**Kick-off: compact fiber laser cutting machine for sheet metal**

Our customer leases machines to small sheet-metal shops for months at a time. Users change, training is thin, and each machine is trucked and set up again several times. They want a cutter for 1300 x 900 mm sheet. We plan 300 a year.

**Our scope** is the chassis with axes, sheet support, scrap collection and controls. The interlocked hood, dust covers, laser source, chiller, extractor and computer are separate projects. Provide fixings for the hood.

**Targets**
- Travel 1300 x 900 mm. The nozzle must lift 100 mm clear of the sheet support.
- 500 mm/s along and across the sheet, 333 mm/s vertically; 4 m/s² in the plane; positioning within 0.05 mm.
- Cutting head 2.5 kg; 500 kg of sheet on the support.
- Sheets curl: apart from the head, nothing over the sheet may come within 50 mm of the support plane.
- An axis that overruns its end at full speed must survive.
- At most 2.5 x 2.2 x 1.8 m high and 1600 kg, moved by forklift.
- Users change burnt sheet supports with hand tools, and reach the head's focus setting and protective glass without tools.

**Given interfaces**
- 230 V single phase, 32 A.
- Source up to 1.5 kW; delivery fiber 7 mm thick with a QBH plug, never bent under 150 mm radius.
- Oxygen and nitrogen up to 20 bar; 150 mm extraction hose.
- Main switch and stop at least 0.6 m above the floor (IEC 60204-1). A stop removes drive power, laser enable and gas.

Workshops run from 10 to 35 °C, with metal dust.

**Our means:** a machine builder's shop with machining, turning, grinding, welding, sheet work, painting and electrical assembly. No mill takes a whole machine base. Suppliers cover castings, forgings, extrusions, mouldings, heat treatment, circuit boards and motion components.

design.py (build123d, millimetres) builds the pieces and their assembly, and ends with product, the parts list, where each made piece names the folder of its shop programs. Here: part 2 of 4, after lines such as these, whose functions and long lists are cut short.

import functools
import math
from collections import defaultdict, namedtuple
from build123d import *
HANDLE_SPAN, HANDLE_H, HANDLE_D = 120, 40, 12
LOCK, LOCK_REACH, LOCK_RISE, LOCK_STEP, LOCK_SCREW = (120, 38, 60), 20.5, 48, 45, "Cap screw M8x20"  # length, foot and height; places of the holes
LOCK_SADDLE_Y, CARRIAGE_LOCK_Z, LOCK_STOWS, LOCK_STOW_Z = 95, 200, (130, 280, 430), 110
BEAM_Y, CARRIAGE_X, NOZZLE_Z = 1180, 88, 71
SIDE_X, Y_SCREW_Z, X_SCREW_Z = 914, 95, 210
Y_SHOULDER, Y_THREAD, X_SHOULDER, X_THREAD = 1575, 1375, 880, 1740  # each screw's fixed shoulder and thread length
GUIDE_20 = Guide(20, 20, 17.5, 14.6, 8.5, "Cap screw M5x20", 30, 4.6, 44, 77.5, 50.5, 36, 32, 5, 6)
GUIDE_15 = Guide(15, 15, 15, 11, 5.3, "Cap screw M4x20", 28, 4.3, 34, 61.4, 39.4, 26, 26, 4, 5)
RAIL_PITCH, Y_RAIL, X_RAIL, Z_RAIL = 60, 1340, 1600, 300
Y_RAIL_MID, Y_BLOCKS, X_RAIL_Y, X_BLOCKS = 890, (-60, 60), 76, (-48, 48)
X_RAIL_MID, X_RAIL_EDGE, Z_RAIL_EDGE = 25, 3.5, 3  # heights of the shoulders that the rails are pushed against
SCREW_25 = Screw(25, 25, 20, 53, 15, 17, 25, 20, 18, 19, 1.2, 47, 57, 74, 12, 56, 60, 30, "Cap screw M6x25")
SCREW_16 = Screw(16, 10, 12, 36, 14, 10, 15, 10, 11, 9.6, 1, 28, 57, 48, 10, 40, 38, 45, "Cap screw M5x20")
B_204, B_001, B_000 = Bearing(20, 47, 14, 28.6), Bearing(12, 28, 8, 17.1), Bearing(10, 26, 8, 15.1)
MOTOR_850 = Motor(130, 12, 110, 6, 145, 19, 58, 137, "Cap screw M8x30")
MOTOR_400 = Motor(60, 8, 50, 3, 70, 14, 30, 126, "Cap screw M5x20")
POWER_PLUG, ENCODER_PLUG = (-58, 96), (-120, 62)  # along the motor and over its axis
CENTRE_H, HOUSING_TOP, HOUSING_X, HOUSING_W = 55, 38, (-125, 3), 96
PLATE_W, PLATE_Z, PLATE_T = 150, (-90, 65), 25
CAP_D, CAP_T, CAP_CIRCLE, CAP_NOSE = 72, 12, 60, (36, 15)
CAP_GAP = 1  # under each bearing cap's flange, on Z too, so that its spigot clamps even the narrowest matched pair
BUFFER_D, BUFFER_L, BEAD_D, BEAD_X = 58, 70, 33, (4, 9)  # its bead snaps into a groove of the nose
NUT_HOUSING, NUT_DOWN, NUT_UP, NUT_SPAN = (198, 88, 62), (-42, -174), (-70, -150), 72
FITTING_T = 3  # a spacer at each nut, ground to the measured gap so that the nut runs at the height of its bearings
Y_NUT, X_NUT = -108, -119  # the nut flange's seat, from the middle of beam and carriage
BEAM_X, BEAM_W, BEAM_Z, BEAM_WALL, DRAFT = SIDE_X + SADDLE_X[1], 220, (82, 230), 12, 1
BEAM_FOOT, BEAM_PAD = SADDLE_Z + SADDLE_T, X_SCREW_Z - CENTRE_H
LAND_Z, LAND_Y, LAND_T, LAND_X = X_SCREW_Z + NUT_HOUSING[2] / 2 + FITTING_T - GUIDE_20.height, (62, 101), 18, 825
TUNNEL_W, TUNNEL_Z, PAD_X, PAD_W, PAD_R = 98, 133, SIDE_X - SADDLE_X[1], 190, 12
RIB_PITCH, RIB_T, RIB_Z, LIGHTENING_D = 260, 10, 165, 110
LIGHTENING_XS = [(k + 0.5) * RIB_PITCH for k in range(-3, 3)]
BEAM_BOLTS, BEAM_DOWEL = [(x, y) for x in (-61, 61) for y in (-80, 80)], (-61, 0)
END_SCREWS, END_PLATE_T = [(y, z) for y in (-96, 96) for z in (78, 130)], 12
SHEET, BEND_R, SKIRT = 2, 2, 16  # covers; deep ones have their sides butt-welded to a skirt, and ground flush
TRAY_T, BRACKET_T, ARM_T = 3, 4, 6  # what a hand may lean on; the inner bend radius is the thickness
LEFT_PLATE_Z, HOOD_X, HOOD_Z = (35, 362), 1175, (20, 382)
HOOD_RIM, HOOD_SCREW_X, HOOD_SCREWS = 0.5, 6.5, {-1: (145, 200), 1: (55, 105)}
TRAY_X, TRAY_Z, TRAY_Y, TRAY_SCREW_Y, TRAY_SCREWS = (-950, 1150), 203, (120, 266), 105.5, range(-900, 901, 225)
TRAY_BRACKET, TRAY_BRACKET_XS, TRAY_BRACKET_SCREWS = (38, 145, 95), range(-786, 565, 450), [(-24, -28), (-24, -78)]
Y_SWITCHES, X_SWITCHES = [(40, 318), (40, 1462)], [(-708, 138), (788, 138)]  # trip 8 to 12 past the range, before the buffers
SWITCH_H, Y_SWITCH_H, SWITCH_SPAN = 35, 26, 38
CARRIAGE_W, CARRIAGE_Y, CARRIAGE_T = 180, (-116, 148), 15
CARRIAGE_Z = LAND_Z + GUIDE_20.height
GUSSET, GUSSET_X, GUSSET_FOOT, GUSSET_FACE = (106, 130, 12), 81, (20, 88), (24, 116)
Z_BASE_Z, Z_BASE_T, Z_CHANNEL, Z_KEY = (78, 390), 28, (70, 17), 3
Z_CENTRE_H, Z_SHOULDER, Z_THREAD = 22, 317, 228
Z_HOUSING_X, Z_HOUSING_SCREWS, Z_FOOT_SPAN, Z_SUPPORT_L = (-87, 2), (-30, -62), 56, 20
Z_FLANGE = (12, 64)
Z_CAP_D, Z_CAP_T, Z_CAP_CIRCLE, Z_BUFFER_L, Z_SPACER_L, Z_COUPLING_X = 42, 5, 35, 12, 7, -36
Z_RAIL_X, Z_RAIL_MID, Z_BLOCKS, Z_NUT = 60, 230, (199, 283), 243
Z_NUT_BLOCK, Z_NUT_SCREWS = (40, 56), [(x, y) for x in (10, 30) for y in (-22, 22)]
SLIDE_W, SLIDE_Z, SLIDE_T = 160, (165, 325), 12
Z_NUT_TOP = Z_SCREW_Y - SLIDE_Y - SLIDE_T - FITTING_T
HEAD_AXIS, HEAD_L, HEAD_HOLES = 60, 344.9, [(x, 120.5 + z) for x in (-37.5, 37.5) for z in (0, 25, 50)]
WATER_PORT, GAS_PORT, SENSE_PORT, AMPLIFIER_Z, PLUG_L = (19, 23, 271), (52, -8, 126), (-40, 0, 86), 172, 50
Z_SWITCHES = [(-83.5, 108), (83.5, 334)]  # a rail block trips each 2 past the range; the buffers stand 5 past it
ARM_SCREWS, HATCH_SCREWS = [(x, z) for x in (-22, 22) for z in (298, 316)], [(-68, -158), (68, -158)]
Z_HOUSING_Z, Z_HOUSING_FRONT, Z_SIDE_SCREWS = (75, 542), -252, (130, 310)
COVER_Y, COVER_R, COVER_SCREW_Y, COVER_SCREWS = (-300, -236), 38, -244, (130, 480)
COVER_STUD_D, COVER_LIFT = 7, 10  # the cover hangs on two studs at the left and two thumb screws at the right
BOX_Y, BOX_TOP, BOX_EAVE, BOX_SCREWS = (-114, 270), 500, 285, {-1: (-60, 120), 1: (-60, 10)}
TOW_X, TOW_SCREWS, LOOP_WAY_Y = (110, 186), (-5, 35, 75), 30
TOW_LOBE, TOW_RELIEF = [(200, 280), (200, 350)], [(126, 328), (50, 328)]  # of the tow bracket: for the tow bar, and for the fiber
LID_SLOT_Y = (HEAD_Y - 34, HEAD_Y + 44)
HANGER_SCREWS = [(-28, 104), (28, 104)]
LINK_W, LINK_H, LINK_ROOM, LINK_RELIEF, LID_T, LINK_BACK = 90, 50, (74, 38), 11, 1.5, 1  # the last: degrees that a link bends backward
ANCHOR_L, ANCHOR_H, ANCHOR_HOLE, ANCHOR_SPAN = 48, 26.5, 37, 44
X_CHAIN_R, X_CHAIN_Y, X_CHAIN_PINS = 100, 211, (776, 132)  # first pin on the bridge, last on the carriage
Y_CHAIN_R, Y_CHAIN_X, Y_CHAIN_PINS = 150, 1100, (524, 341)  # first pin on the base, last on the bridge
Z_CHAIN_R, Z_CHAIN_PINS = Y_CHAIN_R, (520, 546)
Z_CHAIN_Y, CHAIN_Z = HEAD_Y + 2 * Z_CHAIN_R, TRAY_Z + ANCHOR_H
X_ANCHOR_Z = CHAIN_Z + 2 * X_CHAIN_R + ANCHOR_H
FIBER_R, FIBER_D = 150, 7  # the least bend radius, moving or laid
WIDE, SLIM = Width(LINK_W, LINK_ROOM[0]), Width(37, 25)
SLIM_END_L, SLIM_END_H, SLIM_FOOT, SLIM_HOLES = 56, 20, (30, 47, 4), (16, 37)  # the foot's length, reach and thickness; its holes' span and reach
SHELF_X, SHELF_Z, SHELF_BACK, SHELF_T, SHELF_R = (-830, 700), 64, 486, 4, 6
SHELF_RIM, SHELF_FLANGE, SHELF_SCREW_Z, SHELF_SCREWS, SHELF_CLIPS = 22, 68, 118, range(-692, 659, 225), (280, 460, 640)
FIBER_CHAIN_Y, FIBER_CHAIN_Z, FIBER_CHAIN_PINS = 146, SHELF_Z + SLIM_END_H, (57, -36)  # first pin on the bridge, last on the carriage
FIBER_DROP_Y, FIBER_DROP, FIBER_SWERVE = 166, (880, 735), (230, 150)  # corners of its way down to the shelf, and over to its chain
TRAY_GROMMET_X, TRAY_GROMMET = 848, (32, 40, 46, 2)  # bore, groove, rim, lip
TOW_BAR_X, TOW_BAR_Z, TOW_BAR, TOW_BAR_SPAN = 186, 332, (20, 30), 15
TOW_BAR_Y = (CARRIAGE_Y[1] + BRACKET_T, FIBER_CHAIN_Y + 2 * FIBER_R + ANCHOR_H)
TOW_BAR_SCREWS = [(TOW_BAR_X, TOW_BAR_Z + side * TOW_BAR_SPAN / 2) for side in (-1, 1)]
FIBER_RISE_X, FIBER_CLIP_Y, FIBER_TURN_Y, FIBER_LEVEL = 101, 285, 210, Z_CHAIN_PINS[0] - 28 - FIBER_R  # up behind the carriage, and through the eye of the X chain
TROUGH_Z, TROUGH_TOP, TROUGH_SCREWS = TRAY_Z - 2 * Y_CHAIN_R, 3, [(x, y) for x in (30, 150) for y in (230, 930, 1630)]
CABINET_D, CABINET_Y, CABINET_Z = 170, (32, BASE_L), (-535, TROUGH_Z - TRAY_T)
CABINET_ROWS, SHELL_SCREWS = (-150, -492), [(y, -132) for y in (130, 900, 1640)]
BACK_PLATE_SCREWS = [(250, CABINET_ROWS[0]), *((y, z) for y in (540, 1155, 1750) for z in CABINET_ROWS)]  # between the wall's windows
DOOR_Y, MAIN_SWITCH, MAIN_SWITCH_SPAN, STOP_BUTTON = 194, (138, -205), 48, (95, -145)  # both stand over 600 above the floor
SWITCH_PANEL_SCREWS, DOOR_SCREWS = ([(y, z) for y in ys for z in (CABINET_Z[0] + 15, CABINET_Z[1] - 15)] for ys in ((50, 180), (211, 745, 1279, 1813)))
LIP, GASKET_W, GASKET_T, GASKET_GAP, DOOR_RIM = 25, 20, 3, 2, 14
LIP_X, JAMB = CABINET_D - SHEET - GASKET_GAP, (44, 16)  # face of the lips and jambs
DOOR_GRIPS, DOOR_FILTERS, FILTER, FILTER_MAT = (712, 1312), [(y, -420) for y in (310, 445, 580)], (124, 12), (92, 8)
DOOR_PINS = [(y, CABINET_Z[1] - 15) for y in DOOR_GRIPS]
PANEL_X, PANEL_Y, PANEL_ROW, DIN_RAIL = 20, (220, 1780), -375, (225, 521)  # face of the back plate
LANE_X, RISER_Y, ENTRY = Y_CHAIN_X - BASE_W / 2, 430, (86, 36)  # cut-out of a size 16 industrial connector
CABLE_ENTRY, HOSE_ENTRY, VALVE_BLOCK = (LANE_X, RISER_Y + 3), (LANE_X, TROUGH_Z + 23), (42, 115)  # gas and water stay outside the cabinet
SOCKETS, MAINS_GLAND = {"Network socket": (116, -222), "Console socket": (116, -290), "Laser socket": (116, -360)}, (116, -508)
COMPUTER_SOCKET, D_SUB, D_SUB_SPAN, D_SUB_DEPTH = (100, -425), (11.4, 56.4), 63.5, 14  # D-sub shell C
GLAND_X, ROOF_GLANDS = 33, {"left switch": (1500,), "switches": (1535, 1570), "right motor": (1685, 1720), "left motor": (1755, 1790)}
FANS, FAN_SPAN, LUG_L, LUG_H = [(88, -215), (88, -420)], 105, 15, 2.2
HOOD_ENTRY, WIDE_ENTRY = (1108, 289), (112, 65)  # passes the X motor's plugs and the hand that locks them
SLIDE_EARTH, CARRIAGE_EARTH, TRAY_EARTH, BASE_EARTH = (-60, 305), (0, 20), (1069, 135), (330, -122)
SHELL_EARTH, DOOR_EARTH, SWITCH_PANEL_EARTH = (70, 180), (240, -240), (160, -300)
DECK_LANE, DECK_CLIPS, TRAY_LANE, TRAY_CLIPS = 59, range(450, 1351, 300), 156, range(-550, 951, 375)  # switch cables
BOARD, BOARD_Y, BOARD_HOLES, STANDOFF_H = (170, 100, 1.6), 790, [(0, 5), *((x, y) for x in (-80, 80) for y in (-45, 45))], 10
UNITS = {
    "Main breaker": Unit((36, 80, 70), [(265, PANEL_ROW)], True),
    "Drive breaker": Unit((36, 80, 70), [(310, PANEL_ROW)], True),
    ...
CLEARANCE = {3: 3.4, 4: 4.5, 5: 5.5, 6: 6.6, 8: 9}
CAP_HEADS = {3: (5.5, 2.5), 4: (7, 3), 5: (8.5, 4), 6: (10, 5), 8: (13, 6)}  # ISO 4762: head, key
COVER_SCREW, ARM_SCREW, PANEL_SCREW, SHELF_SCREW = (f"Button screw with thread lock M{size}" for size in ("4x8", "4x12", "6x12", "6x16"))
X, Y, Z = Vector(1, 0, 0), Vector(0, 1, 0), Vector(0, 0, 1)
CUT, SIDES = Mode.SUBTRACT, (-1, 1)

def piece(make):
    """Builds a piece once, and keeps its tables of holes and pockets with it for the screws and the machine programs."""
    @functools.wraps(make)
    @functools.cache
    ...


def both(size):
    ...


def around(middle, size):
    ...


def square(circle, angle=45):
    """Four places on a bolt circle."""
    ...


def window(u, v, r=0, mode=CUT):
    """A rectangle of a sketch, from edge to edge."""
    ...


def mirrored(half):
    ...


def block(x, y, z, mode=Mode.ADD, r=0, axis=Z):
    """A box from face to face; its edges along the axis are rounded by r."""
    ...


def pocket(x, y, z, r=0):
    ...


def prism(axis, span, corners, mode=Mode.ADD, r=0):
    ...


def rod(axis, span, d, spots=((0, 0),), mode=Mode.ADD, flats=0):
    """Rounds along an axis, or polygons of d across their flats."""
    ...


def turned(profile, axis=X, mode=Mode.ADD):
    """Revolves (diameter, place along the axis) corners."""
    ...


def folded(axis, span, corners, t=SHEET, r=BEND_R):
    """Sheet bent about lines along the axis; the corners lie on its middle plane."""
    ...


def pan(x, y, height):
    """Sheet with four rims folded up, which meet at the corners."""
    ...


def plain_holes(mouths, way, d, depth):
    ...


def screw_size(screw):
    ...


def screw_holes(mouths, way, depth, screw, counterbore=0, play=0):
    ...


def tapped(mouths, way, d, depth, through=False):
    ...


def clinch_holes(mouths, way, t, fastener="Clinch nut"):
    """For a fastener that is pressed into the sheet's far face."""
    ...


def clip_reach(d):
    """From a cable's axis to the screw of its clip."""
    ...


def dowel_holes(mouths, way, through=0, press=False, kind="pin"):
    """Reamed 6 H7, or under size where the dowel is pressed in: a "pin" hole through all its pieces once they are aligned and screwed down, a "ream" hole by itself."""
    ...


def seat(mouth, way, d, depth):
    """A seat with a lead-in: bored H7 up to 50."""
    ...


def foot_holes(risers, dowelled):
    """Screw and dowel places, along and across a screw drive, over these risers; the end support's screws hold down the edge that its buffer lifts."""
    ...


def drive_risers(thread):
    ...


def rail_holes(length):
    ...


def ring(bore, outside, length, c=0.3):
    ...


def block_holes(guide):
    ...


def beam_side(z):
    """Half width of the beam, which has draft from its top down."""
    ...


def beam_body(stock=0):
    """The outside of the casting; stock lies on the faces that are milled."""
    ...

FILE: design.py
def beam_room(stock=0, top=BEAM_Z[1] + 20):
    """What the core leaves open: bays under the rail lands, between cross ribs, and the way over the end pads."""
    floor, under, land, lip = BEAM_Z[0] + BEAM_WALL, LAND_Z - LAND_T, LAND_Z + stock, LAND_Y[1] - stock
    wall = beam_side(under) - BEAM_WALL
    section = mirrored([(beam_side(floor) - BEAM_WALL, floor), (wall, under - 6), (LAND_Y[0], under), (LAND_Y[0], top)])
    faces = [-PAD_X, *(x for k in range(-3, 4) for x in around(k * RIB_PITCH, RIB_T)), PAD_X]
    with BuildPart() as room:
        for span, low in (((-PAD_X, PAD_X), RIB_Z), *((span, 0) for span in zip(faces[::2], faces[1::2]))):
            with BuildPart() as bay:
                prism(X, span, section)
                fillet(bay.edges(), 5)
                split(bisect_by=Plane.XY.offset(low))
        for side in SIDES:
            block((side * LAND_X, side * (BEAM_X + 40)), both(PAD_W - 2 * stock), (BEAM_PAD + stock, top), r=PAD_R)
        block(both(2 * BEAM_X + 80), (-lip, lip), (land + X_RAIL_EDGE, top), r=stock, axis=X)
        block(both(2 * BEAM_X + 80), both(2 * (X_RAIL_Y - stock) + GUIDE_20.w), (land, top), r=stock, axis=X)  # between the rails' shoulders
        rod(Z, (BEAM_Z[0], floor), LIGHTENING_D, [(x, 0) for x in LIGHTENING_XS])
    return room.part


def tray_bracket_places():
    """On the beam's back, which leans by its draft."""
    return [Pos(x, beam_side(TRAY_Z - TRAY_T), TRAY_Z - TRAY_T) * Rot(-DRAFT, 0, 0) for x in TRAY_BRACKET_XS]


def shelf_screw_places():
    return [Pos(x, beam_side(SHELF_SCREW_Z), SHELF_SCREW_Z) * Rot(-DRAFT, 0, 0) for x in SHELF_SCREWS]


@piece
def make_beam():
    screws, dowels = foot_holes(drive_risers(X_THREAD), 2)
    body, room = beam_body(), beam_room()
    with BuildPart() as beam:
        add(body)
        add(room, mode=CUT)
        tapped([(X_RAIL_MID + x, side * X_RAIL_Y, LAND_Z) for side in SIDES for x in rail_holes(X_RAIL)], -Z, 5, 13)
        tapped([(X_SHOULDER - s, y, BEAM_PAD) for s, y in screws], -Z, 8, 15)
        dowel_holes([(X_SHOULDER - s, y, BEAM_PAD) for s, y in dowels], -Z, press=True)
        tapped([(x, TRAY_SCREW_Y, BEAM_Z[1]) for x in TRAY_SCREWS], -Z, 4, 11)
        for frame in tray_bracket_places():
            tapped([point(frame, x, 0, z) for x, z in TRAY_BRACKET_SCREWS], direction(frame, -Y), 6, BEAM_WALL + 0.5, through=True)
        shelf = shelf_screw_places()
        tapped([frame.position for frame in shelf], direction(shelf[0], -Y), 6, BEAM_WALL + 0.5, through=True)
        lock_z = CARRIAGE_LOCK_Z - LOCK_STEP
        lock = Pos(CARRIAGE_X + CARRIAGE_W / 2 + SHEET + LOCK_RISE, -beam_side(lock_z), lock_z) * Rot(DRAFT, 0, 0)
        tapped([lock.position], direction(lock, Y), 8, BEAM_WALL + 0.5, through=True)  # for the carriage's transport lock
        dowel_holes([(SIDE_X + BEAM_DOWEL[0], BEAM_DOWEL[1], BEAM_FOOT)], Z, kind="ream")  # the beam is squared about this one dowel; its left foot finds its own place
        for side in SIDES:
            screw_holes([(side * (SIDE_X + x), y, BEAM_PAD) for x, y in BEAM_BOLTS], -Z, BEAM_PAD - BEAM_FOOT, "Cap screw M8x110")
            tapped([(side * BEAM_X, *p) for p in END_SCREWS], -side * X, 6, 15)
    return beam.part


@piece
def make_left_end_plate():
    (low, top), half, rim = LEFT_PLATE_Z, BEAM_W / 2 + 2, 28
    with BuildPart() as plate:
        folded(Z, (low, top - 5), [(rim, -half - 1), (-1, -half - 1), (-1, half + 1), (rim, half + 1)])
        folded(Y, both(2 * half - 6), [(-1, low), (-1, top - 1), (rim, top - 1)])
        screw_holes([(-SHEET, *p) for p in END_SCREWS], X, SHEET, PANEL_SCREW)
    return plate.part


@piece
def make_right_end_plate():  # its arm carries the chain tray's end, and its wing shields the cables' turn
    half, low, top, wing, arm = BEAM_W / 2 - SHEET, LEFT_PLATE_Z[0], HOOD_Z[1] - 5, CARRIAGE_Z + 4, TRAY_Z - TRAY_T
    reach = TRAY_Y[1] - 8
    with BuildPart() as plate:
        prism(X, (0, END_PLATE_T), [(-half, low), (half, low), (half, arm - 45), (reach, arm - 16), (reach, arm), (half, arm), (half, wing),
                                    (290, wing), (290, 305), (165, top), (-half, top)], r=3)
        block((0, END_PLATE_T), both(PLATE_W + 8), (115, 330), CUT, 5, X)
        for side, heights in HOOD_SCREWS.items():
            tapped([(HOOD_SCREW_X, side * half, z) for z in heights], -side * Y, 4, 8)
        screw_holes([(END_PLATE_T, *p) for p in END_SCREWS], -X, END_PLATE_T, "Cap screw M6x25", play=0.4)
    return plate.part


X_PLUGS = [(X_SHOULDER - HOUSING_X[0] + PLATE_T - s, X_SCREW_Z + z) for s, z in (POWER_PLUG, ENCODER_PLUG)]


@piece
def make_motor_hood():
    end, (low, top) = HOOD_X - BEAM_X - 1, HOOD_Z
    with BuildPart() as hood:
        folded(Y, both(BEAM_W - 2 * SHEET), [(HOOD_RIM, low + 1), (end, low + 1), (end, top - 1), (HOOD_RIM, top - 1)])
    return hood.part


def hood_cheek(side):
    face = side * BEAM_W / 2
    with BuildPart() as cheek:
        block((HOOD_RIM, HOOD_X - BEAM_X), (face - side * SHEET, face), HOOD_Z)
        fillet(cheek.edges().filter_by(Axis.Y).group_by(Axis.X)[-1], BEND_R + SHEET)
        screw_holes([(HOOD_SCREW_X, face, z) for z in HOOD_SCREWS[side]], -side * Y, SHEET, COVER_SCREW, play=0.5)
        if side > 0:
            block(around(HOOD_ENTRY[0] - BEAM_X, WIDE_ENTRY[0]), both(BEAM_W), around(HOOD_ENTRY[1], WIDE_ENTRY[1]), CUT, 3, Y)
            block((-10, END_PLATE_T + 1), both(BEAM_W), (TRAY_Z - 58, HOOD_Z[1] + 10), CUT, 3, Y)
    return cheek.part


@piece
def make_hood_front():
    return hood_cheek(-1)


@piece
def make_hood_back():
    return hood_cheek(1)


@piece
def make_chain_tray():
    t, (step, lip), tab = TRAY_T, TRAY_Y, Y_CHAIN_X - LINK_W / 2 - 5
    top, floor = BEAM_Z[1] + t / 2, TRAY_Z - t / 2
    holes = [(X_CHAIN_PINS[0] + ANCHOR_HOLE, y) for y in around(X_CHAIN_Y, ANCHOR_SPAN)]
    holes += [(x, Y_CHAIN_PINS[1] - ANCHOR_HOLE) for x in around(Y_CHAIN_X, ANCHOR_SPAN)]
    holes += [(x + s, y) for x, y in X_SWITCHES for s in both(SWITCH_SPAN)] + [(x, TRAY_LANE - clip_reach(5)) for x in TRAY_CLIPS] + [TRAY_EARTH]
    with BuildPart() as tray:
        folded(X, TRAY_X, [(LAND_Y[1], top), (step, top), (step, floor), (lip, floor), (lip, TRAY_Z + 14)], t, t)
        block((BEAM_X - 2, TRAY_X[1]), (0, BEAM_W / 2 + 1), around(top, t), CUT)
        block((tab - 4, TRAY_X[1]), (lip - 8, lip + t), (0, top), CUT)
        block((tab, TRAY_X[1]), (lip - 8, Y_CHAIN_PINS[1] - 26), around(floor, t))  # tows the Y chain
        rod(Z, around(floor, t), TRAY_GROMMET[1], [(TRAY_GROMMET_X, FIBER_DROP_Y)], CUT)  # the fiber's way down
        screw_holes([(x, TRAY_SCREW_Y, top + t / 2) for x in TRAY_SCREWS], -Z, t, ARM_SCREW, play=0.3)
        clinch_holes([(*p, TRAY_Z) for p in holes], -Z, t)
    return tray.part


@piece
def make_tray_bracket():
    (width, reach, height), t = TRAY_BRACKET, BRACKET_T
    tip = reach * math.tan(math.radians(DRAFT))
    with BuildPart() as bracket:
        folded(Z, (-height, 0), [(-width, t / 2), (0, t / 2), (0, 22)], t, t)
        prism(X, both(t), [(22, -height), (reach, -16), (reach, tip), (22, 0)])
        screw_holes([(x, t, z) for x, z in TRAY_BRACKET_SCREWS], -Y, t, "Cap screw M6x20", play=0.6)
    return bracket.part


@piece
def make_fiber_shelf():  # the fiber chain glides on it, screened from the sparks
    t, top, screws, (span, reach) = SHELF_T, SHELF_Z + SHELF_FLANGE, shelf_screw_places(), SLIM_HOLES
    floor, rim, off = SHELF_Z - t / 2, SHELF_BACK + t / 2, t / 2 / math.cos(math.radians(DRAFT))
    holes = [(x, FIBER_CHAIN_Y + reach) for x in around(FIBER_CHAIN_PINS[0] + SLIM_END_L - SLIM_FOOT[0] / 2, span)]
    holes += [(x, FIBER_DROP_Y + clip_reach(FIBER_D)) for x in SHELF_CLIPS]
    with BuildPart() as shelf:
        folded(X, SHELF_X, [(beam_side(top) + off, top), (beam_side(floor) + off, floor), (rim, floor), (rim, SHELF_Z + SHELF_RIM)], t, SHELF_R)
        with BuildSketch(*(frame * Plane.XZ.location for frame in tray_bracket_places())):  # notches for the tray's brackets
            window((-TRAY_BRACKET[0] - 12, 12), (-TRAY_BRACKET[2] - 3, 0), 4, Mode.ADD)
        extrude(amount=2 * t, both=True, mode=CUT)
        screw_holes([point(frame, 0, t, 0) for frame in screws], direction(screws[0], -Y), t, SHELF_SCREW, play=0.6)
        clinch_holes([(*p, SHELF_Z) for p in holes], -Z, t)
    return shelf.part


# ======== Carriage
@piece
def make_carriage_plate():
    back = CARRIAGE_Y[0]
    with BuildPart() as plate:
        block(both(CARRIAGE_W), (back - Z_KEY + 0.5, CARRIAGE_Y[1]), (0, CARRIAGE_T))  # its front edge keys into the Z base
        screw_holes([(x + a, side * X_RAIL_Y + b, CARRIAGE_T) for side in SIDES for x in X_BLOCKS for a, b in block_holes(GUIDE_20)], -Z, CARRIAGE_T, "Cap screw M5x20")
        screw_holes([(X_NUT - s, y, CARRIAGE_T) for s in NUT_UP for y in both(NUT_SPAN)], -Z, CARRIAGE_T, "Cap screw M6x30")
        screw_holes([(side * GUSSET_X, back + y, 0) for side in SIDES for y in GUSSET_FOOT], Z, CARRIAGE_T, "Cap screw M6x20", 7)
        tapped([(*CARRIAGE_EARTH, CARRIAGE_T)], -Z, 4, 9)
        tapped([(x, CARRIAGE_Y[1], CARRIAGE_T / 2) for x in TOW_SCREWS], -Y, 6, 11)
        for side, spots in BOX_SCREWS.items():
            tapped([(side * CARRIAGE_W / 2, y, CARRIAGE_T / 2) for y in spots], -side * X, 4, 8)
    return plate.part


@piece
def make_gusset():
    length, height, t = GUSSET
    with BuildPart() as gusset:
        prism(X, both(t), [(0, 0), (length, 0), (length, 24), (24, height), (0, height)])
        tapped([(0, y, 0) for y in GUSSET_FOOT], Z, 6, 14)
        tapped([(0, 0, z) for z in GUSSET_FACE], Y, 6, 13)
    return gusset.part


@piece
def make_z_base():  # lies on its back: y runs up the machine
    floor, top = Z_BASE_T - Z_CHANNEL[1], Z_BASE_T + Z_RAIL_EDGE
    with BuildPart() as base:
        block(both(CARRIAGE_W), Z_BASE_Z, (0, top))
        pocket(both(Z_CHANNEL[0] + 0.1), Z_BASE_Z, (floor, top))  # registers both bearing blocks
        for side in SIDES:  # rail seats, each with its shoulder
            pocket((side * (Z_RAIL_X - GUIDE_15.w / 2), side * CARRIAGE_W / 2), Z_BASE_Z, (Z_BASE_T, top))
        pocket(both(CARRIAGE_W), (CARRIAGE_Z - 0.5, CARRIAGE_Z + CARRIAGE_T), (0, Z_KEY))  # its upper flank sits on the carriage plate, and squares Z to X
        tapped([(side * Z_RAIL_X, Z_RAIL_MID + s, Z_BASE_T) for side in SIDES for s in rail_holes(Z_RAIL)], -Z, 4, 12)
        tapped([(x, Z_SHOULDER - s, floor) for s in (*Z_HOUSING_SCREWS, Z_THREAD) for x in both(Z_FOOT_SPAN)], -Z, 5, floor, through=True)
        tapped([(x, z + s, Z_BASE_T) for x, z in Z_SWITCHES for s in both(10)], -Z, 3, 8)
        screw_holes([(side * GUSSET_X, CARRIAGE_Z + CARRIAGE_T + z, Z_BASE_T) for side in SIDES for z in GUSSET_FACE], -Z, Z_BASE_T, "Cap screw M6x25", 14)
        for side in SIDES:
            tapped([(side * CARRIAGE_W / 2, z, Z_BASE_T / 2) for z in Z_SIDE_SCREWS], -side * X, 4, 8)
        tapped([(CARRIAGE_W / 2, CARRIAGE_LOCK_Z, Z_BASE_T / 2)], -X, 8, 15)  # for the transport lock
    return base.part


@piece
def make_z_drive_housing():
    (back, front), top, wall = Z_HOUSING_X, Z_CENTRE_H - 1, -2 * B_001.width - 6
    with BuildPart() as housing:
        block(Z_HOUSING_X, both(Z_CHANNEL[0]), (-Z_CENTRE_H, top))
        block((back, back + Z_FLANGE[0]), both(Z_CHANNEL[0]), both(Z_FLANGE[1]))
        pocket((back + 16, wall), both(40), (-Z_CENTRE_H, top), 7)  # room for the coupling
        seat((front, 0, 0), -X, B_001.outside, front + 2 * B_001.width)
        plain_holes([(-2 * B_001.width, 0, 0)], -X, 23, 6)
        seat((back, 0, 0), X, MOTOR_400.pilot, MOTOR_400.pilot_l + 1)  # 60 servo flange
        plain_holes([(back + MOTOR_400.pilot_l + 1, 0, 0)], X, 34, 19)
        tapped([(front, *p) for p in square(Z_CAP_CIRCLE)], -X, 3, 7)
        tapped([(back, *p) for p in square(MOTOR_400.circle)], X, 5, Z_FLANGE[0], through=True)
        screw_holes([(x, y, top) for x in Z_HOUSING_SCREWS for y in both(Z_FOOT_SPAN)], -Z, top + Z_CENTRE_H, "Cap screw M5x40", 12)
    return housing.part


@piece
def make_z_support():
    top = Z_CENTRE_H - 1
    with BuildPart() as support:
        block(both(Z_SUPPORT_L), both(Z_CHANNEL[0]), (-Z_CENTRE_H, top))
        seat((Z_SUPPORT_L / 2, 0, 0), -X, B_000.outside, Z_SUPPORT_L / 2 + 1)
        plain_holes([(-1, 0, 0)], -X, 19, Z_SUPPORT_L / 2 - 1)
        screw_holes([(0, y, top) for y in both(Z_FOOT_SPAN)], -Z, top + Z_CENTRE_H, "Cap screw M5x40", 12)
    return support.part


@piece
def make_z_bearing_cap():
    spigot, reach, bore = B_001.outside - 0.1, -Z_HOUSING_X[1], 20
    with BuildPart() as cap:
        turned([(bore, reach), (spigot - 0.6, reach), (spigot, reach + 0.3), (spigot, CAP_GAP), (Z_CAP_D, CAP_GAP), (Z_CAP_D, Z_CAP_T - 0.3), (Z_CAP_D - 0.6, Z_CAP_T), (bore, Z_CAP_T)])
        screw_holes([(Z_CAP_T, *p) for p in square(Z_CAP_CIRCLE)], -X, Z_CAP_T, "Cap screw M3x10")
    return cap.part


@piece
def make_z_bearing_spacer():
    return ring(SCREW_16.journal + 0.1, 17, Z_SPACER_L)


@piece
def make_z_nut_block():
    (length, width), top = Z_NUT_BLOCK, Z_NUT_TOP
    with BuildPart() as nut_block:
        block((0, length), both(width), (2 - Z_CENTRE_H, top))
        seat((0, 0, 0), X, SCREW_16.nut, length)
        tapped([(0, *p) for p in square(SCREW_16.circle)], X, 5, 12)
        tapped([(*p, top) for p in Z_NUT_SCREWS], -Z, 5, 13)
    return nut_block.part


@piece
def make_z_nut_spacer():
    length, width = Z_NUT_BLOCK
    with BuildPart() as spacer:
        block((0, length), both(width + 4), (0, FITTING_T), r=3)
        rod(Z, (0, FITTING_T), 6, Z_NUT_SCREWS, CUT)
    return spacer.part


@piece
def make_slide_plate():  # lies on its back
    with BuildPart() as plate:
        block(both(SLIDE_W), SLIDE_Z, (0, SLIDE_T), r=4)
        screw_holes([(side * Z_RAIL_X + b, z + a, SLIDE_T) for side in SIDES for z in Z_BLOCKS for a, b in block_holes(GUIDE_15)], -Z, SLIDE_T, "Cap screw M4x12", 4.4)
        screw_holes([(y, Z_NUT - s, SLIDE_T) for s, y in Z_NUT_SCREWS], -Z, SLIDE_T, "Cap screw M5x20", 6)
        tapped([(x, NOZZLE_Z + z, SLIDE_T) for x, z in HEAD_HOLES], -Z, 5, SLIDE_T, through=True)
        tapped([(*p, SLIDE_T) for p in (*ARM_SCREWS, SLIDE_EARTH)], -Z, 4, SLIDE_T, through=True)
    return plate.part


@piece
def make_chain_arm():
    t, reach = ARM_T, HEAD_AXIS - ANCHOR_H
    with BuildPart() as arm:
        folded(X, both(70), [(-t / 2, 288), (-t / 2, 445), (t / 2 - reach, 445 + reach - t), (t / 2 - reach, Z_CHAIN_PINS[1] - 27)], t, t)
        screw_holes([(x, -t, z) for x, z in ARM_SCREWS], Y, t, ARM_SCREW)
        tapped([(x, -reach, Z_CHAIN_PINS[1] - ANCHOR_HOLE) for x in both(ANCHOR_SPAN)], Y, 4, t, through=True)
    return arm.part


@piece
def make_z_housing_lid():  # slotted to the back, so that the housing draws off forward past the chain
    half, top, back = CARRIAGE_W / 2 + 1, Z_HOUSING_Z[1], CARRIAGE_Y[0] + 1
    with BuildPart() as lid:
        block(both(2 * half + 1), (COVER_Y[0] + SHEET + 0.5, back - 10), (top - SHEET, top), r=COVER_R - 0.5)  # fills the head cover
        for side in SIDES:
            block((side * (half - 6), side * (half + 1)), (Z_HOUSING_FRONT - 3, back), (top - SHEET, top), CUT)
        folded(Y, (Z_HOUSING_FRONT, back), [(-half, top - SKIRT), (-half, top - 1), (half, top - 1), (half, top - SKIRT)])
        block(both(LINK_W + 8), (LID_SLOT_Y[0], back + 10), (top - SHEET, top), CUT, 4)
        clinch_holes([(*p, top) for p in HATCH_SCREWS], -Z, SHEET)
    return lid.part


@piece
def make_motor_hatch():  # shuts the lid's slot behind the chain
    top, back = Z_HOUSING_Z[1] + 1, CARRIAGE_Y[0] + 4
    with BuildPart() as hatch:
        folded(X, both(CARRIAGE_W - 4), [(LID_SLOT_Y[1], top), (back, top), (back, BOX_TOP + 1)])
        screw_holes([(*p, top + 1) for p in HATCH_SCREWS], -Z, SHEET, COVER_SCREW, play=0.5)
    return hatch.part


@piece
def make_z_housing_side():
    (low, top), back = Z_HOUSING_Z, CARRIAGE_Y[0]
    with BuildPart() as panel:
        block(both(SHEET), (Z_HOUSING_FRONT, back + 1), (low, top - SKIRT))
        clinch_holes([(1, COVER_SCREW_Y, z) for z in COVER_SCREWS], -X, SHEET)
        rod(X, both(SHEET), CLEARANCE[8] + 1, [(back - Z_BASE_T / 2, CARRIAGE_LOCK_Z)], CUT)  # for the transport lock's screw
        for side in SIDES:  # fits either side
            screw_holes([(side, back - Z_BASE_T / 2, z) for z in Z_SIDE_SCREWS], -side * X, SHEET, COVER_SCREW, play=0.5)
    return panel.part


@piece
def make_head_cover():  # with its thumb screws slack it lifts and draws off forward, which bares the focus dial and the window drawer
    half, (front, back) = CARRIAGE_W / 2 + SHEET + 1, COVER_Y
    with BuildPart() as cover:
        folded(Z, Z_HOUSING_Z, [(-half, back), (-half, front + 1), (half, front + 1), (half, back)], r=COVER_R)
        for side, slot in zip(SIDES, (COVER_STUD_D + 0.5, CLEARANCE[4] + 0.5)):  # bayonet slots
            leg = around(side * half, SHEET)
            for z in COVER_SCREWS:
                rod(X, leg, slot, [(COVER_SCREW_Y, z), (COVER_SCREW_Y, z - COVER_LIFT)], CUT)
                block(leg, around(COVER_SCREW_Y, slot), (z - COVER_LIFT, z), CUT)
                block(leg, (COVER_SCREW_Y, back), around(z - COVER_LIFT, slot), CUT)
    return cover.part


@piece
def make_box_roof():
    half, (front, back), top, hem = CARRIAGE_W / 2 + 1, BOX_Y, BOX_TOP - 1, BOX_TOP - SKIRT
    with BuildPart() as roof:
        folded(Y, (front, back - 5), [(-half, hem), (-half, top), (half, top), (half, hem)])
        folded(X, both(2 * half - 8), [(back - 20, top), (back - 1, top), (back - 1, BOX_EAVE)])
        block(both(2 * half + 2), (back - SHEET, back), (BOX_EAVE, top - 6))
        block(both(LINK_W + 6), around(Z_CHAIN_Y, LINK_H + 8), around(top, SHEET), CUT, 3)
        screw_holes([(*p, BOX_TOP) for p in HANGER_SCREWS], -Z, SHEET, COVER_SCREW)
    return roof.part


def box_side(side, notch):
    face, (front, back) = side * (CARRIAGE_W / 2 + SHEET), BOX_Y
    with BuildPart() as panel:
        block((face - side * SHEET, face), (front, back - 5), (CARRIAGE_Z, BOX_TOP - SKIRT))
        block((0, face), (notch, back + 9), (0, X_ANCHOR_Z + 6), CUT, 4, X)  # the chain's bend and the cables pass here
        screw_holes([(face, y, CARRIAGE_Z + CARRIAGE_T / 2) for y in BOX_SCREWS[side]], -side * X, SHEET, COVER_SCREW, play=0.5)
    return panel.part


@piece
def make_box_left_side():
    return box_side(-1, X_CHAIN_Y - LINK_W / 2 - 6)


@piece
def make_box_right_side():
    return box_side(1, LOOP_WAY_Y)


@piece
def make_chain_hanger():
    face, top = Z_CHAIN_Y + ANCHOR_H, BOX_TOP - SHEET
    with BuildPart() as hanger:
        folded(X, both(80), [(face + 1, Z_CHAIN_PINS[0] - ANCHOR_L), (face + 1, top - 1), (face + 32, top - 1)])
        clinch_holes([(x, face, Z_CHAIN_PINS[0] - ANCHOR_HOLE) for x in both(ANCHOR_SPAN)], Y, SHEET)
        clinch_holes([(*p, top) for p in HANGER_SCREWS], -Z, SHEET)
    return hanger.part


@piece
def make_tow_bracket():  # tows the X chain from the carriage plate
    t, (near, far), face, foot = BRACKET_T, TOW_X, CARRIAGE_Y[1], (TOW_SCREWS[0] - 15, CARRIAGE_W / 2)
    knee, ankle = X_ANCHOR_Z - 30, CARRIAGE_Z + CARRIAGE_T
    with BuildPart() as bracket:
        prism(Y, (face, face + t), [(foot[0], CARRIAGE_Z), (foot[1], CARRIAGE_Z), (foot[1], ankle), *TOW_LOBE, (far, knee), (near, knee), *TOW_RELIEF, (foot[0], ankle)])
        folded(X, TOW_X, [(face + t / 2, knee), (face + t / 2, X_ANCHOR_Z + t / 2), (X_CHAIN_Y + LINK_W / 2, X_ANCHOR_Z + t / 2)], t, t)
        screw_holes([(x, face + t, CARRIAGE_Z + CARRIAGE_T / 2) for x in TOW_SCREWS], -Y, t, PANEL_SCREW)
        screw_holes([(x, face, z) for x, z in TOW_BAR_SCREWS], Y, t, SHELF_SCREW)
        tapped([(X_CHAIN_PINS[1] + ANCHOR_HOLE, y, X_ANCHOR_Z + t) for y in around(X_CHAIN_Y, ANCHOR_SPAN)], -Z, 4, t, through=True)
    return bracket.part


@piece
def make_fiber_tow_bar():  # reaches back from the tow bracket, between the runs of the X chain
    x, z = around(TOW_BAR_X, TOW_BAR[0]), around(TOW_BAR_Z, TOW_BAR[1])
    with BuildPart() as bar:
        block(x, TOW_BAR_Y, z)
        for side, end in zip(SIDES, TOW_BAR_Y):
            tapped([(u, end, v) for u, v in TOW_BAR_SCREWS], -side * Y, 6, 14)
        tapped([(x[0], FIBER_CLIP_Y, FIBER_LEVEL - clip_reach(FIBER_D))], X, 4, 12)
    return bar.part


@piece
def make_fiber_tow_arm():  # hangs from the bar, down to the fiber chain
    (length, reach, _), (span, high), face, t = SLIM_FOOT, SLIM_HOLES, TOW_BAR_Y[1], BRACKET_T
    middle, (left, right), (low, top) = FIBER_CHAIN_PINS[1] + SLIM_END_L - length / 2, around(TOW_BAR_X, TOW_BAR[0]), around(TOW_BAR_Z, TOW_BAR[1] + 4)
    heel, toe = around(middle, length)
    with BuildPart() as arm:
        prism(Y, (face, face + t), [(heel, FIBER_CHAIN_Z), (toe, FIBER_CHAIN_Z), (toe, FIBER_CHAIN_Z + high), (right, low), (right, top), (left, top), (heel, FIBER_CHAIN_Z + reach)], r=2)
        screw_holes([(x, face + t, z) for x, z in TOW_BAR_SCREWS], -Y, t, SHELF_SCREW)
        tapped([(x, face, FIBER_CHAIN_Z + high) for x in around(middle, span)], Y, 4, t, through=True)
    return arm.part

# ======== Side cabinet and chain trough
def unit_ears(size):
    return [(0, side * (size[1] / 2 + 6)) for side in SIDES]


def entry_cut_out(middle, z, room=0):
    block(*(around(u, size + 2 * room) for u, size in zip(middle, ENTRY)), z, CUT, 3)


GLAND_SPOTS = [(GLAND_X, y) for ys in ROOF_GLANDS.values() for y in ys]
THROUGH_TROUGH = [(x, Y_CHAIN_PINS[0] - ANCHOR_HOLE) for x in around(LANE_X, ANCHOR_SPAN)]  # screws of the chain and of the valve block
THROUGH_TROUGH += [(VALVE_BLOCK[0] + a, VALVE_BLOCK[1] + b) for a, b in unit_ears(UNITS["Gas valve block"].size)]


@piece
def make_cabinet_shell():
    (low, top), out, (earth_y, earth_z) = CABINET_Z, LIP_X - 1, BASE_EARTH
    with BuildPart() as shell:
        folded(Y, CABINET_Y, [(out, low + LIP), (out, low + 1), (1, low + 1), (1, top - 1), (out, top - 1), (out, top - LIP)])
        entry_cut_out(CABLE_ENTRY, (top - SHEET, top))
        rod(Z, (top - SHEET, top), 16.2, GLAND_SPOTS, CUT)
        block((0, SHEET), (earth_y - 50, earth_y + 12), around(earth_z, 20), CUT, 5, X)  # bares the base for its earth lug
        rod(X, (0, SHEET), 7.5, BACK_PLATE_SCREWS, CUT)
        screw_holes([(SHEET, *p) for p in SHELL_SCREWS], -X, SHEET, PANEL_SCREW, play=0.4)
        clinch_holes([(*p, top) for p in TROUGH_SCREWS + THROUGH_TROUGH], -Z, SHEET)
        clinch_holes([(out + 1, *p) for p in SWITCH_PANEL_SCREWS + DOOR_SCREWS], -X, SHEET)
        clinch_holes([(*SHELL_EARTH, low + SHEET)], -Z, SHEET, "Earth stud")
        clinch_holes([(LIP_X, *p) for p in DOOR_PINS], -X, SHEET, "Door pin")
    return shell.part


@piece
def make_cabinet_jamb():  # carries the gasket from lip to lip
    (width, depth), (low, top) = JAMB, CABINET_Z
    with BuildPart() as jamb:
        folded(Z, both(top - low - 2 * LIP), [(-1, -width / 2), (-1, width / 2 - 1), (-depth, width / 2 - 1)])
    return jamb.part


def vents(spots, mode=CUT):
    with Locations(*spots):
        with GridLocations(1, 10, 1, 9):
            SlotOverall(84, 6, mode=mode)


def vent_screws(spots):
    return [(u + a, v + b) for u, v in spots for a in both(FAN_SPAN) for b in both(FAN_SPAN)]


@piece
def make_cabinet_front():
    with BuildPart() as panel:
        block((0, CABINET_D), (CABINET_Z[0], TROUGH_TOP), (0, SHEET), r=3)
        entry_cut_out(HOSE_ENTRY, (0, SHEET))
        rod(Z, (0, SHEET), 16.2, list(SOCKETS.values()), CUT)
        rod(Z, (0, SHEET), 25.2, [MAINS_GLAND], CUT)
    return panel.part


@piece
def make_cabinet_back():  # the fans blow in through filters, so that dust is kept out of every gap
    with BuildPart() as panel:
        with BuildSketch():
            window((0, CABINET_D), CABINET_Z, 3, Mode.ADD)
            vents(FANS)
        extrude(amount=SHEET)
        rod(Z, (0, SHEET), CLEARANCE[4], vent_screws(FANS), CUT)
    return panel.part


@piece
def make_switch_panel():
    y, z = MAIN_SWITCH
    with BuildPart() as panel:
        block((CABINET_Y[0] + 1, DOOR_Y), (CABINET_Z[0], CABINET_Z[1] - 1), (0, SHEET), r=3)
        rod(Z, (0, SHEET), 22.3, [STOP_BUTTON], CUT)  # IEC 60947-5-1
        rod(Z, (0, SHEET), 12, [MAIN_SWITCH], CUT)
        rod(Z, (0, SHEET), CLEARANCE[4], [(a, b) for a in around(y, MAIN_SWITCH_SPAN) for b in around(z, MAIN_SWITCH_SPAN)], CUT)
        block(*(around(u, size) for u, size in zip(COMPUTER_SOCKET, D_SUB)), (0, SHEET), CUT, 2)
        rod(Z, (0, SHEET), 3.2, [(COMPUTER_SOCKET[0], v) for v in around(COMPUTER_SOCKET[1], D_SUB_SPAN)], CUT)
        screw_holes([(*p, SHEET) for p in SWITCH_PANEL_SCREWS], -Z, SHEET, ARM_SCREW, play=1)
        clinch_holes([(*SWITCH_PANEL_EARTH, 0)], Z, SHEET, "Earth stud")
    return panel.part


@piece
def make_cabinet_door():  # hangs on two pins while its screws are out
    with BuildPart() as door:
        pan((DOOR_Y + 1, CABINET_Y[1] - 1), (CABINET_Z[0], CABINET_Z[1] - 1), DOOR_RIM)
        with BuildSketch() as outlets:
            vents(DOOR_FILTERS, Mode.ADD)
        extrude(outlets.sketch, SHEET, mode=CUT)
        rod(Z, (0, SHEET), 5.5, DOOR_PINS, CUT)
        screw_holes([(*p, SHEET) for p in DOOR_SCREWS], -Z, SHEET, ARM_SCREW, play=1)
        screw_holes([(y, z, 0) for y in DOOR_GRIPS for z in around(sum(CABINET_Z) / 2, HANDLE_SPAN)], Z, SHEET, PANEL_SCREW)
        clinch_holes([(*p, SHEET) for p in vent_screws(DOOR_FILTERS)], -Z, SHEET)
        clinch_holes([(*DOOR_EARTH, 0)], Z, SHEET, "Earth stud")
    return door.part


DIN_SCREWS = [(DIN_RAIL[0] + 10, PANEL_ROW), (DIN_RAIL[1] - 10, PANEL_ROW)]


@piece
def make_back_plate():
    (high, low), foot, face = CABINET_ROWS, SHEET + 1, PANEL_X - 1
    ears = [(y + a, z + b) for unit in UNITS.values() if not unit.on_rail for y, z in unit.spots for a, b in unit_ears(unit.size)]
    with BuildPart() as plate:
        folded(Y, PANEL_Y, [(foot, low - 10), (foot, low + 16), (face, low + 16), (face, high - 16), (foot, high - 16), (foot, high + 10)])
        screw_holes([(foot + 1, y, z) for y, z in BACK_PLATE_SCREWS], -X, SHEET, PANEL_SCREW, play=1)
        clinch_holes([(PANEL_X, *p) for p in ears + DIN_SCREWS], -X, SHEET)
        clinch_holes([(PANEL_X, BOARD_Y + a, PANEL_ROW + b) for a, b in BOARD_HOLES], -X, SHEET, "Standoff")
    return plate.part


@piece
def make_chain_trough():
    t = TRAY_T
    floor, out = TROUGH_Z - t / 2, CABINET_D - t / 2
    with BuildPart() as trough:
        folded(Y, (CABINET_Y[0] + 1, CABINET_Y[1]), [(2, -2), (2, floor), (out, floor), (out, TROUGH_TOP)], t, t)
        entry_cut_out(CABLE_ENTRY, around(floor, t), 6)
        rod(Z, around(floor, t), 28, GLAND_SPOTS, CUT)
        rod(Z, around(floor, t), 5, THROUGH_TROUGH, CUT)
        screw_holes([(*p, TROUGH_Z) for p in TROUGH_SCREWS], -Z, t, COVER_SCREW, play=0.5)
    return trough.part


@piece
def make_terminal_board():
    with BuildPart() as board:
        block(both(BOARD[0]), both(BOARD[1]), (0, BOARD[2]))
        screw_holes([(*p, BOARD[2]) for p in BOARD_HOLES], -Z, BOARD[2], "Cap screw M3x6", play=-0.2)
    return board.part


# ======== Bought parts
def rail_section(guide, play=0):
    w, n, h = guide.w / 2 + play, guide.waist / 2 + play, guide.h
    return mirrored([(w, 0), (w, h * 0.45 + play), (n, h * 0.58 + play), (n, h * 0.68 - play), (w, h * 0.8 - play), (w, h * 0.95 + play), (w - h * 0.05, h + play)])


@piece
def make_rail(guide, length):
    with BuildPart() as rail:
        prism(X, both(length), rail_section(guide))
        screw_holes([(x, 0, guide.h) for x in rail_holes(length)], -Z, guide.h, guide.screw, guide.sink)
    return rail.part


@piece
def make_rail_block(guide):
    with BuildPart() as runner:
        block(both(guide.steel_l), both(guide.block_w), (guide.gap, guide.height))
        block(both(guide.block_l), both(guide.block_w - 1), (guide.gap, guide.height - 1.5))  # end caps and wipers
        rod(X, (guide.block_l / 2, guide.block_l / 2 + 3), 5, [(0, guide.height - 6)])  # grease nipple
        prism(X, both(guide.block_l), rail_section(guide, 0.05), CUT)
        tapped([(*p, guide.height) for p in block_holes(guide)], -Z, guide.thread, guide.deep)
    return runner.part


def ball_track(s, thread):
    return s.necks[0], thread - s.necks[1]


@piece
def make_ball_screw(s, thread, tail_bearing):
    back, groove, end = -s.journal_l - s.end_l, thread + tail_bearing.width, thread + s.tail_l
    shoulder = SCREW_25.d if any(s.necks) else s.d
    with BuildPart() as screw:
        turned([(0, back), (s.end - 1, back), (s.end, back + 0.5), (s.end, -s.journal_l), (s.journal, -s.journal_l), (s.journal, 0), (shoulder, 0), (shoulder, thread), (s.tail, thread),
                (s.tail, groove), (s.groove, groove), (s.groove, groove + s.clip + 0.1), (s.tail, groove + s.clip + 0.1), (s.tail, end - 0.5), (s.tail - 1, end), (0, end)])
        rod(X, ball_track(s, thread), s.d)
    return screw.part


@piece
def make_ball_nut(s):
    with BuildPart() as nut:
        rod(X, (0, s.flange_t), s.flange)
        block((0, s.flange_t), both(s.flange), both(s.flats), Mode.INTERSECT)
        turned([(0, 0), (s.nut - 0.04, 0), (s.nut - 0.04, s.flange_t - s.nut_l + 1), (s.nut - 2, s.flange_t - s.nut_l), (0, s.flange_t - s.nut_l)])
        rod(X, (-s.nut_l, s.flange_t), s.d, mode=CUT)
        screw_holes([(s.flange_t, *p) for p in square(s.circle, s.angle)], -X, s.flange_t, s.bolt)
    return nut.part


@piece
def make_inner_ring(bearing):
    return ring(bearing.bore, bearing.land, bearing.width)


@piece
def make_outer_ring(bearing):
    return ring(bearing.land + 0.2, bearing.outside, bearing.width)


@piece
def make_lock_nut(bore, outside, length):
    with BuildPart() as nut:
        turned([(bore, 0), (outside - 5, 0), (outside, -2), (outside, -length), (bore, -length)])
        for side in SIDES:
            block((-length, 0), both(4), (side * (outside / 2 - 2), side * outside), CUT)
            block((-length, 0), (side * (outside / 2 - 2), side * outside), both(4), CUT)
    return nut.part


@piece
def make_circlip(s):
    with BuildPart() as clip:
        rod(X, (0, s.clip), s.groove + 4, [(0, 0.4)])
        block((0, s.clip), both(0.6 * s.groove), (-s.groove / 2 - 3, 0), r=1, axis=X)
        rod(X, (0, s.clip), s.groove, mode=CUT)
        block((0, s.clip), both(0.18 * s.groove), (-s.groove, 0), CUT)
    return clip.part


@piece
def make_coupling(d, length, screw_bore, motor_bore):
    hub = 0.38 * length
    with BuildPart() as coupling:
        turned([(screw_bore, 0), (d, 0), (d, -hub), (d - 8, -hub), (d - 8, -hub - 2), (d, -hub - 2), (d, hub + 2 - length), (d - 8, hub + 2 - length),
                (d - 8, hub - length), (d, hub - length), (d, -length), (motor_bore, -length), (motor_bore, -length / 2), (screw_bore, -length / 2)])
        for span in ((-hub, 0), (-length, hub - length)):  # each hub is slit, and drawn shut by its screw
            block(span, both(1.2), (0, d), CUT)
            rod(Y, (d / 8, d), d / 5, [(sum(span) / 2, 0.35 * d)], CUT)
            rod(Y, (d / 8, d / 4), d / 6, [(sum(span) / 2, 0.35 * d)])
            rod(Y, both(2), d / 10, [(sum(span) / 2, 0.35 * d)])
    return coupling.part


@piece
def make_ring_buffer(s):  # its tip meets the nut's flange inside the screw heads
    (nose, nose_l), (near, far), bolt = CAP_NOSE, BEAD_X, screw_size(s.bolt)[0]
    tip = s.circle - CAP_HEADS[bolt][0] - 2
    with BuildPart() as buffer:
        turned([(nose, 0), (48, 0), (48, 6), (BUFFER_D, 10), (BUFFER_D, BUFFER_L - bolt - 3), (tip, BUFFER_L - bolt), (tip - 2, BUFFER_L), (0, BUFFER_L), (0, nose_l + 5), (nose, nose_l + 5),
                (nose, far), (BEAD_D, far), (BEAD_D, near + 2), (nose, near)])
        rod(X, (nose_l, BUFFER_L), s.d + 4, mode=CUT)
    return buffer.part


@piece
def make_z_buffer():
    return ring(19, 28, Z_BUFFER_L)


def motor_face(m):
    rod(X, (0, m.pilot_l), m.pilot - 0.04)
    rod(X, (-30, m.pilot_l), m.shaft + 0.1, mode=CUT)
    rod(X, (-30.1, -19.9), m.shaft + 8.2, mode=CUT)
    screw_holes([(-m.flange_t, *p) for p in square(m.circle)], X, m.flange_t, m.bolt)


@piece
def make_servo_motor():
    m = MOTOR_850
    with BuildPart() as motor:
        block((-m.flange_t, 0), both(m.flange), both(m.flange), r=16, axis=X)
        turned([(0, 0), (126, 0), (126, -30), (122, -32), (122, -84), (126, -86), (126, -98), (118, -102), (88, -102), (88, 5 - m.length), (78, -m.length), (0, -m.length)])
        (power, high), (encoder, low) = POWER_PLUG, ENCODER_PLUG
        block(around(power, 46), both(46), (50, 74), r=5)
        rod(Z, (74, high + 8), 32, [(power, 0)])
        rod(Z, (high + 8, high + 18), 20, [(power, 0)])
        rod(Z, (40, low + 9), 22, [(encoder, 0)])
        motor_face(m)
    return motor.part


Z_MOTOR_PLUGS = {"power": (10, -50), "encoder": (-10, -80)}  # across and along the motor


@piece
def make_z_servo_motor():
    m = MOTOR_400
    with BuildPart() as motor:
        block((-m.flange_t, 0), both(m.flange), both(m.flange), r=4, axis=X)
        prism(X, (26 - m.length, 0), mirrored([(12, -30), (30, -12), (30, 12), (12, 30)]))
        rod(X, (-m.length, 0), 56)
        for y, x in Z_MOTOR_PLUGS.values():
            block(around(x, 22), around(y, 18), (-44, -20), r=2)
        motor_face(m)
    return motor.part


@piece
def make_motor_shaft(m):
    with BuildPart() as shaft:
        turned([(0, -30), (m.shaft + 8, -30), (m.shaft + 8, -20), (m.shaft, -20), (m.shaft, m.shaft_l - 0.5), (m.shaft - 1, m.shaft_l), (0, m.shaft_l)])
    return shaft.part


@piece
def make_limit_switch(height):
    with BuildPart() as switch:
        block(both(50), both(24), (0, 3), r=3)
        block(both(24), both(24), (0, height), r=2)
        screw_holes([(x, 0, 3) for x in both(SWITCH_SPAN)], -Z, 3, COVER_SCREW)
    return switch.part


@piece
def make_z_limit_switch():
    with BuildPart() as switch:
        block(both(8), both(26), (0, 5))
        block(both(8), (9, 13), (0, 9))
        screw_holes([(0, y, 5) for y in both(10)], -Z, 5, "Cap screw M3x10")
    return switch.part


def link_cheeks(bores, pins, pitch, width=WIDE):
    """Side plates: outer cheeks with bores at x = 0, inner cheeks with pins a pitch further."""
    inside, lap, outside = width.inside / 2, sum(width) / 4, width.outside / 2
    for side in SIDES:
        block((0, pitch), (side * inside, side * outside), both(LINK_H))
        if bores:
            rod(Y, (side * inside, side * outside), LINK_H)
            rod(Y, (0, side * (lap + 0.2)), LINK_H + 0.6, mode=CUT)
            block((0, LINK_RELIEF), (0, side * (lap + 0.2)), both(LINK_H), CUT)
            rod(Y, (0, side * outside), 14.2, mode=CUT)
        if pins:
            rod(Y, (side * inside, side * lap), LINK_H, [(pitch, 0)])
            rod(Y, (side * lap, side * outside), LINK_H + 0.6, [(pitch, 0)], CUT)
            block((pitch - LINK_RELIEF, pitch), (side * lap, side * outside), both(LINK_H), CUT)
            rod(Y, (side * lap, side * outside), 14, [(pitch, 0)])


def link_swing(pitch, radius):
    """Degrees that a link turns before it stops."""
    return math.ceil(math.degrees(2 * math.asin(pitch / 2 / radius)))


@piece
def make_chain_link(pitch, radius, width):  # the outer lids meet where the chain is straight, and the inner ones at its radius
    with BuildPart() as link:
        link_cheeks(True, True, pitch, width)
        for side, swing in zip(SIDES, (LINK_BACK, link_swing(pitch, radius))):
            inset, face = LINK_H / 2 * math.tan(math.radians(swing / 2)), side * LINK_H / 2
            block((inset, pitch - inset), both(width.inside - 0.6), (face - side * LID_T, face))
            block((pitch / 2, pitch - LINK_RELIEF), both(width.inside), (side * LINK_ROOM[1] / 2, face))
    return link.part


@piece
def make_chain_anchor(fixed):  # sold with a comb that the lines are tied to
    floor, hole = ((0, ANCHOR_L - 26), ANCHOR_L - ANCHOR_HOLE) if fixed else ((26, ANCHOR_L), ANCHOR_HOLE)
    with BuildPart() as anchor:
        link_cheeks(not fixed, fixed, ANCHOR_L)
        block(floor, both(LINK_W), (-ANCHOR_H, 4 - ANCHOR_H))
        screw_holes([(hole, y, 4 - ANCHOR_H) for y in both(ANCHOR_SPAN)], -Z, 4, COVER_SCREW)
    return anchor.part


@piece
def make_fiber_chain_anchor(fixed):  # sold with a clamp for the cable
    (length, reach, t), (span, high) = SLIM_FOOT, SLIM_HOLES
    middle, sole = (length / 2, -SLIM_END_H) if fixed else (SLIM_END_L - length / 2, -ANCHOR_H)
    with BuildPart() as anchor:
        link_cheeks(not fixed, fixed, SLIM_END_L, SLIM)
        if fixed:
            block(around(middle, length), both(SLIM.outside), (-LINK_H / 2, -LINK_ROOM[1] / 2))
            block(around(middle, length), (sole, sole + t), (-LINK_H / 2, reach))
            screw_holes([(x, sole + t, high) for x in around(middle, span)], -Y, t, ARM_SCREW)
        else:
            block(around(middle, length), (-SLIM.outside / 2, reach), (sole, sole + t))
            screw_holes([(x, high, sole + t) for x in around(middle, span)], -Z, t, COVER_SCREW)
    return anchor.part


@piece
def make_tray_grommet():
    bore, groove, rim, lip = TRAY_GROMMET
    with BuildPart() as grommet:
        turned([(bore, lip), (rim, lip), (rim, 0), (groove, 0), (groove, -TRAY_T), (rim, -TRAY_T), (groove, -TRAY_T - lip), (bore, -TRAY_T - lip)], Z)
    return grommet.part


@piece
def make_cutting_head():  # from the nozzle's tip
    section = mirrored([(22, -32), (32, -22), (32, 32)])
    with BuildPart() as head:
        turned([(0, 14), (42, 14), (42, 28), (41, 28), (54, 51), (0, 51)], Z)  # lock ring and sensor cone
        rod(Z, (14, 27), 4, [(21.5 * math.cos(k * math.pi / 6), 21.5 * math.sin(k * math.pi / 6)) for k in range(12)], CUT)
        rod(Z, (10.5, 14), 24)  # ceramic ring
        prism(Z, (51, 203), section)
        block(both(57), both(57), (203, 255), r=4)  # collimator
        prism(X, both(44), [(-32, 114), (-39, 130), (-39, 183), (-32, 190)])  # focus unit
        rod(Y, (-40, -32), 43, [(0, 155)])
        rod(Y, (-43, -32), 20, [(0, 155)])  # focus dial: sets the lens 6 either way by hand
        block(both(44), (-34, -30), (90, 108))  # window drawer
        rod(Y, (-40, -24), 11, [(x, 99) for x in both(46)])
        block(both(64), (32, HEAD_AXIS), (114, 177))
        block(both(90), (HEAD_AXIS - 12, HEAD_AXIS), (114, 177), r=5, axis=Y)
        block((32, 61), around(GAS_PORT[1], 22), (81, 104))
        rod(Z, (104, GAS_PORT[2]), 14, [GAS_PORT[:2]], flats=6)
        block((-46, -32), both(22), (67, 79))
        rod(Z, (79, SENSE_PORT[2]), 5, [SENSE_PORT[:2]])
        rod(Z, (255, WATER_PORT[2]), 11, [(side * WATER_PORT[0], WATER_PORT[1]) for side in SIDES])
        screw_holes([(x, HEAD_AXIS - 12, z) for x, z in HEAD_HOLES], Y, 12, "Cap screw M5x16", 7)
        tapped([(-32, 0, AMPLIFIER_Z + z) for z in both(50)], X, 3, 7)
        tapped([(0, 0, 10.5)], Z, 10, 7, through=True)
        turned([(0, 17), (6, 17), (26, 90), (26, 98), (0, 98)], Z, CUT)  # gas room, under the cover glass
        rod(Z, (100, 255), 26, mode=CUT)
        rod(Z, (88, GAS_PORT[2]), 4, [GAS_PORT[:2]], CUT)
        rod(X, (0, GAS_PORT[0] + 3), 5, [(GAS_PORT[1], 92)], CUT)
    return head.part


@piece
def make_fiber_socket():
    with BuildPart() as socket:
        turned([(16, 245), (26, 245), (26, 255), (45, 255), (45, 317), (35, 317), (35, 330), (28, HEAD_L), (16, HEAD_L)], Z)
    return socket.part


@piece
def make_fiber_plug():  # QBH
    with BuildPart() as plug:
        turned([(0, -40), (15, -40), (16, -39), (16, 0), (22, 0), (22, 28), (10, PLUG_L), (0, PLUG_L)], Z)
    return plug.part


@piece
def make_nozzle():
    with BuildPart() as nozzle:
        turned([(1.5, 0), (5, 0), (28, 8), (28, 10.5), (10, 10.5), (10, 15.5), (6, 15.5)], Z)
    return nozzle.part


@piece
def make_height_amplifier():
    with BuildPart() as amplifier:
        block((-5, 0), both(30), both(60))
        block((-24, 0), both(30), both(40), r=3, axis=X)
        screw_holes([(-5, 0, z) for z in both(50)], X, 5, "Cap screw M3x10")
    return amplifier.part


@piece
def make_unit(name):
    (width, height, depth), _, on_rail = UNITS[name]
    with BuildPart() as unit:
        block(both(width), both(height), (0, 0.75 * depth))
        if "valve" in name:
            rod(Z, (0, depth + 20), 30, [(0, y) for y in both(48)])  # coils
        elif name.startswith("Servo"):
            for x in range(-70, 71, 14):
                block(around(x, 4), both(height - 30), (0, depth))  # fins
        else:
            block(both(width), both(0.55 * height), (0, depth), r=2)
        if "breaker" in name:
            block(both(width - 4), (0, 8), (depth, depth + 9))
        if on_rail:
            prism(X, both(width), mirrored([(height, 0), (height, 2), (18, 2), (16.9, 6.5), (17.5, 6.5), (17.5, 7.5)]), CUT)
        else:
            block(both(30), both(height + 22), (0, 2), r=3)
            screw_holes([(*p, 2) for p in unit_ears((width, height))], -Z, 2, COVER_SCREW)
    return unit.part


@piece
def make_din_rail():  # EN 60715, 35 x 7.5
    with BuildPart() as rail:
        prism(X, DIN_RAIL, mirrored([(13.5, 0), (13.5, 6.5), (17.5, 6.5), (17.5, 7.5), (12.5, 7.5), (12.5, 1)]))
        screw_holes([(x, 0, 1) for x, _ in DIN_SCREWS], -Z, 1, COVER_SCREW)
    return rail.part


@piece
def make_main_switch():
    with BuildPart() as switch:
        block(both(58), both(58), (-50, 0), r=4)
        tapped([(a, b, 0) for a in both(MAIN_SWITCH_SPAN) for b in both(MAIN_SWITCH_SPAN)], -Z, 4, 12)
    return switch.part


@piece
def make_main_switch_front():
    with BuildPart() as front:
        block(both(64), both(64), (0, 6), r=4)
        rod(Z, (-SHEET, 0), 8)
        rod(Z, (6, 14), 38)
        block(both(10), both(44), (14, 32), r=4)
        screw_holes([(a, b, 6) for a in both(MAIN_SWITCH_SPAN) for b in both(MAIN_SWITCH_SPAN)], -Z, 6, "Cap screw M4x16")
    return front.part
